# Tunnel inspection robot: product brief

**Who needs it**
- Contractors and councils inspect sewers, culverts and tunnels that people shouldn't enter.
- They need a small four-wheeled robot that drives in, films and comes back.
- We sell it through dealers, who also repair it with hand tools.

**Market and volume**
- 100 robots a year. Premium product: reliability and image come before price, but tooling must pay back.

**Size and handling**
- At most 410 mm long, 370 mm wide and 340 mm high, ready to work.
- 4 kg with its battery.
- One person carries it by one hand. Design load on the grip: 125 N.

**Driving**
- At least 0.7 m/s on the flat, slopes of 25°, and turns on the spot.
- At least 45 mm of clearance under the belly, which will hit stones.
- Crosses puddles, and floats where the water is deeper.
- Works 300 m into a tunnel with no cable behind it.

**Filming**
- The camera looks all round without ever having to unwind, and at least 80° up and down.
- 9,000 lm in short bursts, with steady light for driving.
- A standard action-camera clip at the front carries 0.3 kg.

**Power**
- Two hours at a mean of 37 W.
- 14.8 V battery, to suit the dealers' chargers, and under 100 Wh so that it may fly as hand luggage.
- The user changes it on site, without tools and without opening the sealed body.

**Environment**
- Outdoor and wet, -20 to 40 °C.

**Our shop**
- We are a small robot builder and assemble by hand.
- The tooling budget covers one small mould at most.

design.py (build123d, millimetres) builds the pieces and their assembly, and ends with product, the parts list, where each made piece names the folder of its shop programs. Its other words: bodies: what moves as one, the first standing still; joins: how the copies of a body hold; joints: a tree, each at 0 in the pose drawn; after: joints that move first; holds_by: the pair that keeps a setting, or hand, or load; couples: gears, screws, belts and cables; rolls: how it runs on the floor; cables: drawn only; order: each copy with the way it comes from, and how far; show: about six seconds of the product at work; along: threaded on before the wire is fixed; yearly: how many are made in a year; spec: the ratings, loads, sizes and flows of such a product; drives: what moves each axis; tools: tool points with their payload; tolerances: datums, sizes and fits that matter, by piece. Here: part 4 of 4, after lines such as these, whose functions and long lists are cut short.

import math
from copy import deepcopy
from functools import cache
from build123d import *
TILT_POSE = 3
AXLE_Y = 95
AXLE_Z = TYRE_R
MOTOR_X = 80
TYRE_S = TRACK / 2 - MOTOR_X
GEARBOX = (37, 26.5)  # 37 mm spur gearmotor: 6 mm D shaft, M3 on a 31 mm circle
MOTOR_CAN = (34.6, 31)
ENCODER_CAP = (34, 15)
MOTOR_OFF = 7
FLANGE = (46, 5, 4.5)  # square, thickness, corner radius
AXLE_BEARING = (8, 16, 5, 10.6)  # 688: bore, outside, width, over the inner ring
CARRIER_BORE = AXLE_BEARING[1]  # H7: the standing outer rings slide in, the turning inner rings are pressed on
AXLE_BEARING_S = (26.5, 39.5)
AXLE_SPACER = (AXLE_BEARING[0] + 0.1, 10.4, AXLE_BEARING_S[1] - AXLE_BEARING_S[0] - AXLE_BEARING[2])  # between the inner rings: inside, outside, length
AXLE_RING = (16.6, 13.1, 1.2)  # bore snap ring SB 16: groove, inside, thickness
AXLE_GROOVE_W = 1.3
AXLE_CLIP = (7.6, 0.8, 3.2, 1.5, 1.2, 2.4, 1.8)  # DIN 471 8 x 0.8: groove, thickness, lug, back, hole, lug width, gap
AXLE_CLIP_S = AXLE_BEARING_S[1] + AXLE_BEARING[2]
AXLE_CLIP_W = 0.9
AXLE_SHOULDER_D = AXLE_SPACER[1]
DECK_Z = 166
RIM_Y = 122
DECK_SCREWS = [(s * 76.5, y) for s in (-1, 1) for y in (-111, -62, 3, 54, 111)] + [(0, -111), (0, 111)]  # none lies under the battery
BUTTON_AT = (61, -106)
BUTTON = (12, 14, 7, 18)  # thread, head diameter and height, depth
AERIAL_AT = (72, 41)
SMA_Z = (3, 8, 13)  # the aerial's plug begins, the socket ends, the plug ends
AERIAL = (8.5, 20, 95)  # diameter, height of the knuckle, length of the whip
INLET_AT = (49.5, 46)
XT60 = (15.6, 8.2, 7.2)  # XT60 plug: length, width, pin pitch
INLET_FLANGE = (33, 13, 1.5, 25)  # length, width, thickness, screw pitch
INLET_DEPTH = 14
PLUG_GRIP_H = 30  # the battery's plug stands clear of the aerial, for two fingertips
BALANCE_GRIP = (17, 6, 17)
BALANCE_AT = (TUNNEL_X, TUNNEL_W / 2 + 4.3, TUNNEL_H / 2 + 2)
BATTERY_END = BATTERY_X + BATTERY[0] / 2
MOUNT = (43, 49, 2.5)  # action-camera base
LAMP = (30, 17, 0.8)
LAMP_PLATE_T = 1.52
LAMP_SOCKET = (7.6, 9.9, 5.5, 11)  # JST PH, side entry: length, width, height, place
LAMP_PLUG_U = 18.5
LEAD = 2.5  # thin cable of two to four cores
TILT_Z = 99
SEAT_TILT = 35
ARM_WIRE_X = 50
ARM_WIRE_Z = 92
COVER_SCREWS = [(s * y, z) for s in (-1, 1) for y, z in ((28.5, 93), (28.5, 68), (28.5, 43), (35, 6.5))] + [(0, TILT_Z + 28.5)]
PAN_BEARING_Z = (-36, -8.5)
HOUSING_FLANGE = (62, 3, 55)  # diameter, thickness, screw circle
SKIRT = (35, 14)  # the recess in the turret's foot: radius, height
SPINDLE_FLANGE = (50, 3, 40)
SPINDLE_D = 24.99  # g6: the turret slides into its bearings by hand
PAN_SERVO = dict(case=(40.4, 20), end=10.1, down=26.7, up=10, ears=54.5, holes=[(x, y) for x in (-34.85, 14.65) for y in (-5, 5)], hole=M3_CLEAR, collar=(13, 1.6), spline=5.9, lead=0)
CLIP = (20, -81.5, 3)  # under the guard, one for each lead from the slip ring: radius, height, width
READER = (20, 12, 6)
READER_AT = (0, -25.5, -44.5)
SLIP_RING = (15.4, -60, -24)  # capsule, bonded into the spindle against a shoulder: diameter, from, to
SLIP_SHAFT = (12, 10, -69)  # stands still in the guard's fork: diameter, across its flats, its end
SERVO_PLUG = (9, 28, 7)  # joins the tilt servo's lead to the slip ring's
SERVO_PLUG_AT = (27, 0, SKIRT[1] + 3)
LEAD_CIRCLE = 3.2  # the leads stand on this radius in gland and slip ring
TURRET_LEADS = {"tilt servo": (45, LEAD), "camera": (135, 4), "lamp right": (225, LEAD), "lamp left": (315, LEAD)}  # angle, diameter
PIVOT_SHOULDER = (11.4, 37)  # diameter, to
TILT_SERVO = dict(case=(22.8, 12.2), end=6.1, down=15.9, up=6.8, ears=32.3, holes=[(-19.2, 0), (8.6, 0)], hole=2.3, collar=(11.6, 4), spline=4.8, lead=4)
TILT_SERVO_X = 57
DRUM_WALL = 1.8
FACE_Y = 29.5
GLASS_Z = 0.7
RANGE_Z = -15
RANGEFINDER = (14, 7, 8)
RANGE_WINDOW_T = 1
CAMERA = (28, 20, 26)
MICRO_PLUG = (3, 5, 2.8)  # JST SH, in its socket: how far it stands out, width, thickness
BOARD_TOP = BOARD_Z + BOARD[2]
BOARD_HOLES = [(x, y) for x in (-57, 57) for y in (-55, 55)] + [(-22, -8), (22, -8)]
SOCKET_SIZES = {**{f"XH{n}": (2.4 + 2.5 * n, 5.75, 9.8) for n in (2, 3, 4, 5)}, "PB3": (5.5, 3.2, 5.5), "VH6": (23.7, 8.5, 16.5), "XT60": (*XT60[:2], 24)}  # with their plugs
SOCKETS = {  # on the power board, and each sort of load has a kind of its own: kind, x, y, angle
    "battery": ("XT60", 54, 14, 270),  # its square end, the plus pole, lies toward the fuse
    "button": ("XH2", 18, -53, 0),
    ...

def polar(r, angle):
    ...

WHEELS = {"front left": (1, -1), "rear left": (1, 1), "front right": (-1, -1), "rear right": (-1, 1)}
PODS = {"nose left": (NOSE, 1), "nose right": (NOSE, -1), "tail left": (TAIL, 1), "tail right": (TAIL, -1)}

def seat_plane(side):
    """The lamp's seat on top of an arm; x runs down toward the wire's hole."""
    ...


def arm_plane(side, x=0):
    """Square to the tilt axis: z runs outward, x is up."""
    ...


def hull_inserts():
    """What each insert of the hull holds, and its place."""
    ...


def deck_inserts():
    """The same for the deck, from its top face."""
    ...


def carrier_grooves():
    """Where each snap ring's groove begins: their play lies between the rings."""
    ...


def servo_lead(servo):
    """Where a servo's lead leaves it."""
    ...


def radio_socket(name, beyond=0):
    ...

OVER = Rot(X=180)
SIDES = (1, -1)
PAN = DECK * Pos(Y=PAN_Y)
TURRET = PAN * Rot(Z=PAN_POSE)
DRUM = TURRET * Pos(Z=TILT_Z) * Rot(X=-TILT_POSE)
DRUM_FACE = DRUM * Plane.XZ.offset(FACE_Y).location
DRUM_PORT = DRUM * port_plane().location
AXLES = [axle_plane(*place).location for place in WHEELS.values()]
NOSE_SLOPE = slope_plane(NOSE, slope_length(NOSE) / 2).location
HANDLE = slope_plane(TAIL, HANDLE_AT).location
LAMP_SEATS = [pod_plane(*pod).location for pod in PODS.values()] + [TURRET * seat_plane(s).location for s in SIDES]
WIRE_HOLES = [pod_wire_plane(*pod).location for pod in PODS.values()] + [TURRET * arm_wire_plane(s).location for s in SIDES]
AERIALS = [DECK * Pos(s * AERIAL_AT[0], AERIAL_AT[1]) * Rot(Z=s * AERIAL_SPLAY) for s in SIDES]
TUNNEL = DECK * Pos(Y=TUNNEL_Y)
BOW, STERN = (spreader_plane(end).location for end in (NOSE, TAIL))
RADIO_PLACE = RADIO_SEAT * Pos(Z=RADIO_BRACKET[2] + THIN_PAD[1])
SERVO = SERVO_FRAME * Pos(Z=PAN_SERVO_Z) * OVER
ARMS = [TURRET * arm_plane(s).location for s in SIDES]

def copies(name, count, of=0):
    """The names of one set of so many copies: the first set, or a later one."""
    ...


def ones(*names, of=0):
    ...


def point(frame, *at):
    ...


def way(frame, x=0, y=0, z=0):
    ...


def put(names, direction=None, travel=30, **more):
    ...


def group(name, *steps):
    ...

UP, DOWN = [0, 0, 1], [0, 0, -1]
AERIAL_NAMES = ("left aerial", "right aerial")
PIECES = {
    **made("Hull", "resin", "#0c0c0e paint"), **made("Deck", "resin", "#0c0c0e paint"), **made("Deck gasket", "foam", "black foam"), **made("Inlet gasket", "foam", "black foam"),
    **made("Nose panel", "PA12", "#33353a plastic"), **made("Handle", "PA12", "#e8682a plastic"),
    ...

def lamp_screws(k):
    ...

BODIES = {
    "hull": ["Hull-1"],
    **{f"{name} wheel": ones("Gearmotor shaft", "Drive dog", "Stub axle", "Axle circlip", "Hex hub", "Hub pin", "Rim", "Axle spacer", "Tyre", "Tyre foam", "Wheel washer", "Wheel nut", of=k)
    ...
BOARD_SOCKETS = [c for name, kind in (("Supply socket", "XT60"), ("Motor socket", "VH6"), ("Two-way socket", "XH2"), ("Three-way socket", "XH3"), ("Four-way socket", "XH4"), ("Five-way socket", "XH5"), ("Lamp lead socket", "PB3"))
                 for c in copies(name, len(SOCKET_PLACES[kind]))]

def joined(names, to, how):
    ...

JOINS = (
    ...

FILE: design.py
    joined(copies("Hull insert", len(hull_inserts())) + copies("Pod bush", 8) + ["Nose panel-1"], "Hull-1", "glue") + joined(copies("Grommet", 4), "Hull-1", "press")
    + joined(ones("Bow spreader", "Stern spreader") + copies("Lamp heat plate", 4), "Hull-1", "glue")  # bedded in elastic, heat-conducting silicone, which also seals the pods' windows
    + joined(ones("Skid plate", "Radio bracket"), "Hull-1", "glue")  # in elastic polyurethane, all over the plate and round the floor's window
    + joined(ones("Radio bracket", "Stern spreader"), "Bracket tape-1", "glue") + [["Floor pad-1", "Skid plate-1", "glue"]]
    + [["Left arm spreader-1", "Lamp heat plate-5", "glue"], ["Right arm spreader-1", "Lamp heat plate-6", "glue"]]  # the same silicone as in the pods, which also fills the notch beside each seat
    + joined(copies("Radio standoff", 2), "Radio bracket-1", "press") + [ones("Lamp pad", "Lamp heat plate", of=k) + ["glue"] for k in range(len(PODS))]
    + [ones("Lamp board", "Lamp heat plate", of=k) + ["glue"] for k in range(len(LAMP_SEATS))]  # laminated with an insulating thermal film
    + joined(copies("Deck insert", len(deck_inserts())) + ["Vent membrane-1"], "Deck-1", "glue") + [["Vent membrane-2", "Drum back-1", "glue"]]
    + joined(copies("Yoke insert", 4) + copies("Tilt bearing outer ring", 2) + ["Grommet-5", "Grommet-6"], "Yoke-1", "press")  # the inserts are melted in
    + joined(copies("Clinch standoff", len(BOARD_HOLES)), "Tray-1", "press") + joined(copies("Thermal pad", 4), "Tray-1", "glue")
    + joined(BOARD_SOCKETS + copies("Board header", 2), "Power board-1", "solder")  # a header's pin half is soldered to the controller, and a plug is crimped to its lead
    + joined(copies("Pan bearing outer ring", 2) + ["Pan seal-1"], "Pan housing-1", "press") + [["Slip ring-1", "Pan spindle-1", "glue"], ["Servo lead plug-1", "Yoke-1", "glue"]]
    + joined(["Lens bezel-1", "Rangefinder window-1"], "Drum front-1", "glue")
    + joined(["Drum front-1", "Heat sink-1"], "Drum back-1", "glue") + joined(copies("Side cover", 2), "Yoke-1", "glue")  # only silicone, which seals the lap of each seam; the screws hold it
    + [join for k in range(len(LAMP_SEATS)) for join in joined(copies("LED", 4, k) + ones("Lamp socket", of=k), f"Lamp board-{k + 1}", "solder")]
    + [join for k in range(len(WHEELS)) for join in
       joined(ones("Axle seal", of=k), f"Carrier-{k + 1}", "press") + joined(copies("Axle snap ring", 2, k), f"Carrier-{k + 1}", "snap")
       + joined(copies("Axle bearing inner ring", 2, k) + ones("Hub pin", of=k), f"Stub axle-{k + 1}", "press")
       + [ones("Axle circlip", "Stub axle", of=k) + ["snap"], ones("Motor pilot", "Gearmotor", of=k) + ["glue"], ones("Tyre", "Rim", of=k) + ["glue"]]]
    + joined(["Tilt bearing inner ring-2", "Pivot sleeve-1"], "Tilt pivot-1", "press") + joined(copies("Battery pad", 2), "Battery cover-1", "glue")
    + [ones(a, b) + [how] for a, b, how in (  # the battery's plugs are push fits that a hand undoes
        ("Accessory mount", "Nose panel", "glue"), ("Radio pad", "Radio bracket", "glue"), ("Camera pad", "Heat sink", "glue"), ("Tilt bearing inner ring", "Drive pivot", "press"),
        ("Tilt servo output", "Tilt horn", "press"), ("Battery plug", "Battery inlet", "press"), ("Balance plug", "Battery cover", "press"), ("Pan snap ring", "Pan housing", "snap"),
        ("Spindle circlip", "Pan spindle", "snap"), ("Encoder ring", "Spindle pulley", "glue"), ("Lens window", "Lens bezel", "glue"),
        ("Rangefinder", "Rangefinder window", "glue"), ("Battery", "Battery cover", "snap"), ("Card cap", "Drum front", "snap"))]
)


def lamp_steps(k):
    out, back = way(LAMP_SEATS[k], z=1), way(LAMP_SEATS[k], z=-1)
    pad = [put(f"Lamp pad-{k + 1}", back, 10)] if k < len(PODS) else []
    return [group(f"lamp {k + 1}", put(f"Lamp board-{k + 1}"), put(copies("LED", 4, k) + ones("Lamp socket", of=k), out, 10), put(f"Lamp heat plate-{k + 1}", back, 10), *pad),
            put(f"Grommet-{k + 1}", way(WIRE_HOLES[k], z=1), 10), put(f"@lamp {k + 1}", out), put(lamp_screws(k), out)]


def drive_steps(k):
    """Each bearing is pressed onto the axle by its inner ring, the first to the shoulder and the second to the spacer, and the motor comes last: no force passes through balls or gears."""
    n, out, back, up = k + 1, way(AXLES[k], z=1), way(AXLES[k], z=-1), way(AXLES[k], y=1)
    (ring_a, ring_b), outer, inner = (copies(name, 2, k) for name in ("Axle snap ring", "Axle bearing outer ring", "Axle bearing inner ring"))
    return [
        group(f"motor {n}", put(ones("Gearmotor", "Gearmotor shaft", of=k)), put(f"Motor pilot-{n}", out), put(f"Drive dog-{n}", out), put(copies("Set screw, thread lock", 2, k), up, 10)),
        group(f"axle {n}", put(f"Stub axle-{n}"), put([outer[0], inner[0]], out, 55), put(f"Axle spacer-{n}", out, 50)),
        group(f"drive {n}", put(f"Carrier-{n}"), put(ring_a, back, 40), put(ring_b, out), put(f"@axle {n}", back, 80), put([outer[1], inner[1]], out, 40),
              put(f"Axle circlip-{n}", out, 40), put(f"Axle seal-{n}", out, 40), put(f"Hub pin-{n}", up), put(f"@motor {n}", back, 40), put(copies("Motor screw, thread lock", 4, k), out, 70)),
        put(f"Carrier O-ring-{n}", out), put(f"@drive {n}", out, 100), put(copies("Carrier screw, thread lock", 4, k), out, 80)]

def wheel_steps(k):
    n, out = k + 1, way(AXLES[k], z=1)
    return [group(f"wheel {n}", put(f"Rim-{n}"), put(ones("Tyre", "Tyre foam", of=k), out, 90)),
            put(f"Hex hub-{n}", out), put(f"@wheel {n}", out, 80), put(f"Wheel washer-{n}", out, 40), put(f"Wheel nut-{n}", out, 40)]


def inserts_for(name, places, *uses):
    return [f"{name}-{k + 1}" for k, (use, _) in enumerate(places) if use in uses]


def turret_steps():
    outs, front, rear = [way(arm, z=1) for arm in ARMS], way(DRUM, y=-1), way(DRUM, y=1)
    return [
        group("drum front", put("Drum front-1"), group("bezel", put("Lens bezel-1"), put("Lens window-1", rear, 10)), put("@bezel", front, 10), put("Rangefinder window-1", rear, 40),
              put("Rangefinder-1", rear, 40), group("camera", put("Camera-1"), put("Lens gasket-1", front, 10), put("Card gasket-1", way(DRUM, z=1), 10)), put("@camera", rear, 40), put(copies("Camera screw", 4), rear)),
        group("drum back", put("Drum back-1"), put("Vent membrane-2", path=[way(DRUM, x=10), way(DRUM, y=-30)]), put("Heat sink-1", rear), put(copies("Heat sink screw", 2) + ["Camera pad-1"], front)),
        group("drive pivot", put("Drive pivot-1"), put("Tilt horn-1", outs[0], 10), put(copies("Horn screw, thread lock", 2), outs[0], 15)),
        put("Yoke-1"), put(copies("Yoke insert", 4), DOWN),
        *[step for k, pivot in enumerate(("@drive pivot", "Tilt pivot-1")) for step in (
            put(ones("Tilt bearing outer ring", "Tilt bearing inner ring", of=k), outs[k], 50), put(pivot, outs[k], 60), put(f"Tilt O-ring-{k + 1}", outs[1 - k], 15))],
        put("Pivot sleeve-1", outs[1], 50), put("@drum front", front, 70), put("Pivot screw-1", rear, 50), put("@drum back", rear, 70), put(copies("Drum screw", 4), rear, 50),
        put("Card cap-1", way(DRUM, z=1), 10), put("Port screw-1", way(DRUM_PORT, z=1), 15),
        group("tilt drive", put("Tilt bracket-1"), put(ones("Tilt servo", "Tilt servo output"), outs[0]), put(copies("Tilt servo screw", 2), outs[0], 30)),
        put("@tilt drive", outs[0], 40), put(copies("Bracket screw", 2), outs[0]),
        # The slip ring's upper leads are threaded through the gland before their plugs are crimped on
        group("spindle", put("Pan spindle-1"), put(ones("Slip ring", "Slip ring shaft"), DOWN, 50), put("Cable gland-1", UP, 15)), put("@spindle", DOWN, 45), put(copies("Spindle screw, thread lock", 4), DOWN, 90),
        put("Servo lead plug-1", outs[0], 55), *[step for k, side in enumerate(("Left", "Right")) for step in (
            put(f"{side} arm spreader-1", outs[k]), put(f"Spreader screw-{k + 1}", outs[k], 15), *lamp_steps(len(PODS) + k))],
        *[step for k, out in enumerate(outs) for step in (put(f"Side cover-{k + 1}", out), put(copies("Side cover screw", len(COVER_SCREWS), k), out))]]


def deck_steps():
    return [
        put("Deck-1"), put(inserts_for("Deck insert", deck_inserts(), "housing", "inlet"), UP, 15), put(inserts_for("Deck insert", deck_inserts(), "servo", "guard") + ["Vent membrane-1"], DOWN, 50),
        group("battery cover", put("Battery cover-1"), put("Battery pad-1", DOWN, 40), put("Battery pad-2", path=[[10, 0, 0], [0, 0, -30]])), put(copies("Screw O-ring", 4) + ["Inlet gasket-1"], UP, 10), put("@battery cover", UP), put(copies("Battery cover screw", 4), DOWN, 50),
        put(["Power button-1", "Battery inlet-1"], UP), put(["Button nut-1"] + copies("Aerial socket", 2), DOWN, 50), put(copies("Aerial nut", 2) + copies("Inlet screw", 2), UP, 40),
        group("pan housing", put("Pan housing-1"), put(ones("Pan bearing outer ring", "Pan bearing inner ring"), UP, 50), put("Pan spacer-1", UP, 45), put("Spindle spacer-1", UP, 45),
              put(ones("Pan bearing outer ring", "Pan bearing inner ring", of=1), UP), put("Pan snap ring-1", UP), put("Pan seal-1", UP)),
        put("Housing O-ring-1", UP, 40), put("@pan housing", UP, 80), put(copies("Housing screw", 4), UP, 50),
        group("turret", *turret_steps()), put("@turret", UP, 110), put("Pan encoder-1", DOWN), put(copies("Encoder screw", 2), DOWN, 40),
        group("spindle pulley", put("Spindle pulley-1"), put("Encoder ring-1", UP, 15), put("Pulley nut-1", path=[way(TURRET, y=-10), [0, 0, 20]])), put("@spindle pulley", DOWN, 40), put("Spindle circlip-1", DOWN, 10),
        put("Pulley set screw, thread lock-1", way(TURRET, y=1), 10),
        group("pan drive", put("Servo plate-1"), put(ones("Pan servo", "Pan servo output"), UP, 40), put(copies("Pan servo screw, thread lock", 4), UP, 45),
              put("Servo pulley-1", DOWN), put(copies("Pulley screw, thread lock", 4), DOWN)),
        put("@pan drive", DOWN, 70), put("Pan belt-1", in_place="wound"),  # the endless belt is looped on while the plate is still loose
        put(copies("Servo plate screw, thread lock", 4), DOWN, 50), put("Belt guard-1", DOWN), put(copies("Guard screw", 2), DOWN, 40)]


ORDER = [
    put("Hull-1"), put(inserts_for("Hull insert", hull_inserts(), "deck", "tray"), UP, 120), put(inserts_for("Hull insert", hull_inserts(), "handle"), way(HANDLE, z=1)),
    *[put(inserts_for("Hull insert", hull_inserts(), name), way(axle, z=1)) for name, axle in zip(WHEELS, AXLES)],
    *[put(copies("Pod bush", 2, k), way(LAMP_SEATS[k], z=1), 10) for k in range(len(PODS))],
    put("Stern spreader-1", path=[[0, -15, 0], [0, 0, -7], [0, -160, 0], [0, 0, 110]]), put("Bow spreader-1", path=[[0, 112, 0], [0, 0, 110]]),
    put("Skid plate-1", DOWN), put("Floor pad-1", path=[[0, 0, 15], [0, -40, 0], [0, 0, 100]]),
    group("radio", put("Radio bracket-1"), put(copies("Radio standoff", 2) + ["Bracket tape-1"], way(STERN, z=-1), 10), put("Radio pad-1", way(STERN, z=1), 10), put("Radio-1", way(STERN, z=1), 10),
          put(copies("Radio screw", 2), way(STERN, z=1))),
    put("@radio", path=[[0, 0, 10], [0, -100, 0], [0, 0, 110]]),
    *[step for k in range(len(WHEELS)) for step in drive_steps(k)],
    put("Nose panel-1", way(NOSE_SLOPE, z=1), 40), put("Accessory mount-1", way(NOSE_SLOPE, z=1), 40), put("Handle-1", way(HANDLE, z=1), 40), put(copies("Handle screw", 2), way(HANDLE, z=1), 60),
    *[step for k in range(len(PODS)) for step in lamp_steps(k)],
    group("tray", put("Tray-1"), put(copies("Clinch standoff", len(BOARD_HOLES)), DOWN, 10), put(copies("Thermal pad", 4), UP, 10)), put("@tray", UP, 110), put(copies("Tray screw", 4), UP, 110),
    group("boards", put("Power board-1"), put(BOARD_SOCKETS + copies("Board header", 2) + copies("Controller spacer", 2), UP), put(copies("Controller screw", 2), DOWN, 10),
          put("Controller board-1", UP), put(copies("Controller screw", 2, 1), UP)),
    put("@boards", UP, 110), put(copies("Board screw", len(BOARD_HOLES)), UP, 110),
    group("deck", *deck_steps()), put("Deck gasket-1", UP, 50), put("@deck", UP, 120), put(copies("Deck screw", len(DECK_SCREWS)), UP, 140),
    *[step for k in range(len(WHEELS)) for step in wheel_steps(k)],
    put("Battery-1", [1, 0, 0], 160), put("Balance plug-1", [1, 0, 0], 15), put("Battery plug-1", UP, 40), *[put(ones("Aerial plug", "Aerial base", "Aerial whip", of=k), UP, 140) for k in range(2)],
]


def run(body, d, corners, frame=Location(), bend=3.1):
    """A cable's way along straight lines between these corners, which are rounded to so many diameters."""
    corners = [Vector(point(frame, *corner)) for corner in corners]
    ways = [(b - a).normalized() for a, b in zip(corners, corners[1:])]
    stations = [(corners[0], ways[0])]
    for corner, before, after in zip(corners[1:], ways, ways[1:]):
        reach = bend * d * math.tan(math.radians(before.get_angle(after)) / 2)
        stations += [(corner - before * reach, before), (corner + after * reach, after)]
    return [[body, [round(v, 2) for v in at], [round(v, 3) for v in along]] for at, along in stations + [(corners[-1], ways[-1])]]


def cable(d, through, finish="black rubber"):
    return {"d": d, "finish": finish, "through": through}


def into(socket, height, along=0):
    """The last two corners of a cable that comes down into a socket of the power board."""
    kind, x, y, _ = SOCKETS[socket]
    return [(x, y + along, height), (x, y + along, BOARD_TOP + SOCKET_SIZES[kind][2])]


def lamp_plug(seat, beyond=0):
    return point(seat, LAMP_PLUG_U + beyond, 0, LAMP_PLATE_T + LAMP[2] + LAMP_SOCKET[2] / 2)


def to_slip_ring(name, corners):
    """From these corners in the turret, over to the gland at the last height, and down the spindle into the slip ring."""
    angle, d = TURRET_LEADS[name]
    x, y = polar(LEAD_CIRCLE, angle)
    return run("turret", d, corners[:-1] + [(x, y, corners[-1]), (x, y, SLIP_RING[2])], TURRET)


def from_slip_ring(name, loop):
    """From the slip ring's shaft, out through its clip under the belt guard, and along a loop."""
    angle, d = TURRET_LEADS[name]
    (x, y), clip = polar(LEAD_CIRCLE, angle), polar(CLIP[0] + CLIP[2] / 2 + 1.5 * d, angle)
    return run("hull", d, [point(PAN, x, y, SLIP_SHAFT[2]), point(PAN, x, y, CLIP[1]), point(PAN, *clip, CLIP[1])] + loop)


def to_radio(socket, straight):
    """The last two corners of a cable that ends in the radio."""
    return [point(RADIO_PLACE, *radio_socket(socket, beyond)) for beyond in (straight, 0)]


def cables():
    """Each lead from the deck to the power board or the radio lies in a loop, so that the deck lifts 130 with its plugs in."""
    motor_top, cap = AXLE_Z + MOTOR_OFF + ENCODER_CAP[0] / 2, MOTOR_X - GEARBOX[1] - MOTOR_CAN[1] - ENCODER_CAP[1] / 2
    for name, (side, end) in WHEELS.items():
        yield cable(4, run("hull", 4, [(side * cap, end * AXLE_Y, z) for z in (motor_top, 118)] + into(name, 118)))
    for (name, (end, side)), seat, hole in zip(PODS.items(), LAMP_SEATS, WIRE_HOLES):
        yield cable(LEAD, run("hull", LEAD, [lamp_plug(seat), lamp_plug(seat, 8), point(hole, 0, 0, 11.5), point(hole, 0, 0, -16), (side * 70, end["way"] * RIM_Y, 135)] + into(name, 115)))
    for side, finish, out, arch, bend in ((1, "black rubber", 98, 215, 4), (-1, "#a51c1c rubber", 104, 222, 5.5)):
        x, end, z = INLET_AT[0] + side * XT60[2] / 2, BATTERY_END, 186 + 3 * side
        back, high, low = 47.5 + 3 * side, 139 - 2 * side, 117 - 2 * side
        yield cable(3.5, run("hull", 3.5, [(end, 66, z), (out, 66, z), (out, 54, arch), (x, 47, arch), (x, 47, DECK_Z + INLET_FLANGE[2] + PLUG_GRIP_H)], bend=bend), finish)
        yield cable(3.5, run("hull", 3.5, [(x, INLET_AT[1], DECK_Z - INLET_DEPTH), (x, INLET_AT[1], high), (back, 118, high), (back, 118, low), (back, 36, low)] + into("battery", low, side * XT60[2] / 2)), finish)
    (x, y, z), grip = BALANCE_AT, BALANCE_GRIP[0]
    yield cable(LEAD, run("hull", LEAD, [(BATTERY_END, 12, z), (x + grip + 10, 12, z), (x + grip + 10, y, z), (x + grip, y, z)], TUNNEL), "#a51c1c rubber")
    yield cable(LEAD, run("hull", LEAD, [(*BUTTON_AT, DECK_Z - BUTTON[3]), (*BUTTON_AT, 132), (-35, -106, 132), (-35, -84, 132), (10, -80, 132)] + into("button", 132)))
    lead = point(SERVO, *servo_lead(PAN_SERVO))
    yield cable(LEAD, run("hull", LEAD, [lead, (0, 92, lead[2]), (0, 92, 138), (18, 134, 138), (37, 128, 138)] + into("pan servo", 138)))
    reader = point(PAN, 0, READER_AT[1] - READER[1] / 2 - MICRO_PLUG[0], READER_AT[2] + READER[2] / 2)
    yield cable(LEAD, run("hull", LEAD, [reader, (0, -135, reader[2]), (-24, -135, reader[2]), (-24, -75, reader[2])] + into("pan encoder", reader[2])))
    yield cable(3, run("hull", 3, to_radio("supply", 12)[::-1] + [(0, 75, 112)] + into("radio", 112)))
    for s, name in zip(SIDES, AERIAL_NAMES):
        x, y = s * AERIAL_AT[0], AERIAL_AT[1]
        yield cable(1.4, run("hull", 1.4, [(x, y, DECK_Z - 13), (x, y, 146), (x, -5, 146), (x, -5, 133), (s * 58, 92, 131)] + to_radio(name, 22)))
    loops = {"lamp left": [(35, -65, 108), (72, -65, 108), (72, -31.5, 108), (42, -31.5, 108), (30, -31.5, 94)] + into("lamp left", 94),
             "lamp right": [(-35, -65, 108), (-35, -125, 108), (0, -125, 108), (0, -78, 108), (0, -67, 94)] + into("lamp right", 94),
             "tilt servo": [(62, -16, 95), (62, -16, 135)] + into("tilt servo", 135),
             "camera": [(-48, 18, 104), (-50, 60, 132), (-44, 82, 138)] + to_radio("camera", 30)}
    for name, loop in loops.items():
        yield cable(TURRET_LEADS[name][1], from_slip_ring(name, loop))
    for name, s in zip(("lamp left", "lamp right"), SIDES):
        seat, x = seat_plane(s).location, s * ARM_WIRE_X
        plug = lamp_plug(seat)
        yield cable(LEAD, to_slip_ring(name, [plug, (x, *lamp_plug(seat, (plug[2] - ARM_WIRE_Z) / polar(1, SEAT_TILT)[0])[1:]), (x, -22, ARM_WIRE_Z), (x, -22, 47), 47]))
    lead, (x, _, z), half = point(arm_plane(1, TILT_SERVO_X).location * OVER, *servo_lead(TILT_SERVO)), SERVO_PLUG_AT, SERVO_PLUG[1] / 2
    z += SERVO_PLUG[2] / 2
    yield cable(LEAD, run("turret", LEAD, [lead, (*lead[:2], 70), (48, lead[1], 70), (48, lead[1], 40), (x + 16, -half - 12, z), (x, -half - 12, z), (x, -half, z)], TURRET))
    yield cable(LEAD, to_slip_ring("tilt servo", [(x, half, z), (x, half + 9, z), (x, half + 9, 47), 47]))
    socket = -CAMERA[0] / 2 - MICRO_PLUG[0]  # the camera's lead makes a slack crank in the right arm, which swings as the drum tilts
    yield cable(4, run("camera drum", 4, [(socket, 0, 0), (-PIVOT_SHOULDER[1], 0, 0)], DRUM) + to_slip_ring("camera", [(-38, 0, TILT_Z), (-51, 0, TILT_Z), (-51, 25, TILT_Z), (-51, 25, 51), 51]))
    start = DRUM_WALL + RANGE_WINDOW_T + RANGEFINDER[2] + MICRO_PLUG[0] - FACE_Y
    yield cable(1.2, run("camera drum", 1.2, [(0, start, RANGE_Z - 2), (0, -10, RANGE_Z - 2), (0, -5, RANGE_Z - 3.5), (0, 0, RANGE_Z - 3.5), (0, 0, -CAMERA[2] / 2 - 1)], DRUM))


def drawing(face, bearing, size, *flanks):
    """The drawing of a piece that sits on a face and carries a bearing, with the flanks of grooves that set its end play."""
    return {"general": "ISO 2768-mK", "datums": [face, bearing], "features": [{"at": bearing, "size": size, "ra": 0.8}, *[{"at": flank, "place": 0.05} for flank in flanks]]}


product = {
    "name": "Roview 2 four-wheeled tunnel inspection robot",
    "yearly": 100,
    "pieces": PIECES,
    "bodies": BODIES,
    "joins": JOINS,
    "joints": [
        *[{"name": name, "type": "hinge", "on": "hull", "moves": f"{name} wheel", "at": point(axle, 0, 0, TYRE_S), "axis": [1, 0, 0]} for name, axle in zip(WHEELS, AXLES)],
        {"name": "pan", "type": "hinge", "on": "hull", "moves": "turret", "at": point(PAN), "axis": UP},  # all round, on its slip ring
        {"name": "pan servo", "type": "hinge", "on": "hull", "moves": "pan drive", "at": point(SERVO), "axis": UP},
        {"name": "tilt", "type": "hinge", "on": "turret", "moves": "camera drum", "at": point(DRUM), "axis": way(DRUM, x=-1), "range": [-90 - TILT_POSE, 90 - TILT_POSE]},
        *[joint for k, (name, base) in enumerate(zip(AERIAL_NAMES, AERIALS)) for joint in (
            {"name": f"{name} swivel", "type": "hinge", "on": "hull", "moves": f"{name} knuckle", "at": point(base, 0, 0, SMA_Z[2]), "axis": UP, "after": {name: 90}, "holds_by": ones("Aerial plug", "Aerial base", of=k)},
            {"name": name, "type": "hinge", "on": f"{name} knuckle", "moves": name, "at": point(base, 0, 0, AERIAL[1]), "axis": way(base, x=-1), "range": [0, 90], "holds_by": ones("Aerial base", "Aerial whip", of=k)})],
    ],
    "couples": [{"follows": "pan servo", "drive": "pan", "between": ["Servo pulley-1", "Spindle pulley-1"], "belt": "Pan belt-1"}],
    "rolls": {"along": [0, -1, 0], "wheels": [[name, f"Tyre-{k + 1}"] for k, name in enumerate(WHEELS)]},
    "drives": [  # the wheels' torque would climb 45 degrees, but with its battery on deck the rover rears at 36: the controller ramps each start and stop, and eases off as its inertial sensor nears 30
        *[{"joint": name, "by": ones("Gearmotor", "Gearmotor shaft", of=k), "rated": 0.8, "peak": 2, "speed": 600} for k, name in enumerate(WHEELS)],
        {"joint": "pan", "by": ["Pan servo-1", "Pan servo output-1"], "rated": 0.5, "peak": 1.5, "speed": 60},
        {"joint": "tilt", "by": ["Tilt servo-1", "Tilt servo output-1"], "rated": 0.13, "peak": 0.39, "speed": 60},
    ],
    "tools": [{"on": "Accessory mount-1", "at": point(NOSE_SLOPE, 0, 0, MOUNT[2] + 2.5), "payload_kg": 0.3},  # an action camera, estimated
              {"on": "Lens window-1", "at": point(DRUM_FACE, 0, 0, GLASS_Z), "payload_kg": 0}],
    # Rails
    #   14.8 V (13.2 to 16.8), 12 A, 16 A for moments: battery, 3.5 mm leads, deck inlet, an XT60 wired to its moulded marks, 20 A fuse and a P-MOSFET that the power button switches: it cuts every drive and lamp; the balance lead is for the charger only
    #   12 V (11 V on a flat battery), 1 A: step-down converter, for radio and camera;  5 V, 3 A: step-down converter, for both servos;  3.3 V, 0.3 A: linear regulator, for controller and encoders
    # Loads
    #   four gearmotors: one DRV8870 bridge each, limited to 3.3 A, duty limited to 12 V; a six-core 4 mm lead carries motor, 3.3 V and both Hall channels to the controller
    #   pan and tilt servos: 5 V and a pulse line each, three-core 2.5 mm leads
    #   slip ring: the turret's four leads (tilt servo, camera, two lamps) take 11 of its 14 ways and its video channel, so none twists as the turret pans
    #   pan encoder: 3.3 V and I2C, four-core 2.5 mm lead;  tilt: the servo's potentiometer
    #   six lamps: one TPS54202 current source each, dimmed in pairs (nose, tail, turret); three-core 2.5 mm leads, their plugs packed with silicone grease, their boards lacquered.  Each takes up to 0.9 A (10,000 lm in all)
    #     until its thermistor shows its seat at the limit: 55 C on the resin pods, 75 C on the nylon arms, whose spreaders give 14 K/W in still air.  Each then holds 4.5 W (hull) or 8 W (turret) in air of 20 C,
    #     and 2 W or 5 W at 40 C; a two-hour run allows a mean of 22 W.  A thermistor that reads open or shorted turns its pair off, and a resettable fuse on each board opens near 110 C whatever the controller does
    #   radio: 12 V and serial line, 3 mm lead with a five-way plug, and two coaxial leads to the aerials; the controller stops the bridges 0.5 s after the link is lost.  Its bracket takes its 4 W through the floor
    #     to the skid plate, past the tail lamps' spreader: it runs 20 K over the air, and the resin under the bracket's foot 13 K
    #   camera: 12 V and video from the radio, 4 mm lead through slip ring and right pivot;  rangefinder: 3.3 V and serial line from the camera
    #   power button: two-core 2.5 mm lead to the MOSFET's gate.  There are no brakes (the bridges short the windings) and no fan.
    "cables": list(cables()),
    "tolerances": {  # bearing seats: in each pair the turning ring is pressed and the standing ring slides, but for the slow pan spindle, which slides into pressed bearings
        "Carrier": drawing([0, FLANGE[0] / 2, 0], [0, 0, AXLE_BEARING_S[0] + 2], "H7",
                           *[[(CARRIER_BORE + AXLE_RING[0]) / 4, 0, s] for s in (carrier_grooves()[0] + AXLE_GROOVE_W, carrier_grooves()[1])]),
        "Stub axle": drawing([AXLE_SHOULDER_D / 2 - 0.5, 0, AXLE_BEARING_S[0]], [AXLE_BEARING[0] / 2, 0, AXLE_BEARING_S[0] + 2], [0, 0.01],
                             [(AXLE_BEARING[0] + AXLE_CLIP[0]) / 4, 0, AXLE_CLIP_S + AXLE_CLIP_W]),
        "Axle spacer": {"general": "ISO 2768-mK", "datums": [[sum(AXLE_SPACER[:2]) / 4, 0, 0], [0, 0, AXLE_SPACER[2] / 2]], "features": [{"at": [sum(AXLE_SPACER[:2]) / 4, 0, AXLE_SPACER[2]], "place": 0.03}]},
        "Pan housing": drawing([HOUSING_FLANGE[2] / 2, 0, 0], [0, 0, PAN_BEARING_Z[1]], [-0.025, 0]),
        "Pan spindle": drawing([SPINDLE_FLANGE[2] / 2, 0, SKIRT[1]], [SPINDLE_D / 2, 0, PAN_BEARING_Z[1]], "h6"),
    },
    "order": ORDER,
    "show": [
        {"move": {"left aerial": 45, "right aerial": 45, "left aerial swivel": 60, "right aerial swivel": -60}, "seconds": 0.6},
        {"light": True, "move": {"roll": 300}, "seconds": 1.4},
        {"move": {"pan": 100, "tilt": 60}, "seconds": 1.4},
        {"move": {"pan": -100, "tilt": -45}, "seconds": 1.8},
        {"move": {"pan": 0, "tilt": 0, "roll": 0}, "seconds": 1.4},
    ],
    "spec": {"loads": [{"on": "Handle-1", "newtons": 125, "way": [0, 0.93, 0.37]}],
             "grams": 4000, "volts": 14.8, "watts": 37, "run_hours": 2, "celsius": [-20, 40], "use": "outdoor, wet"},
}
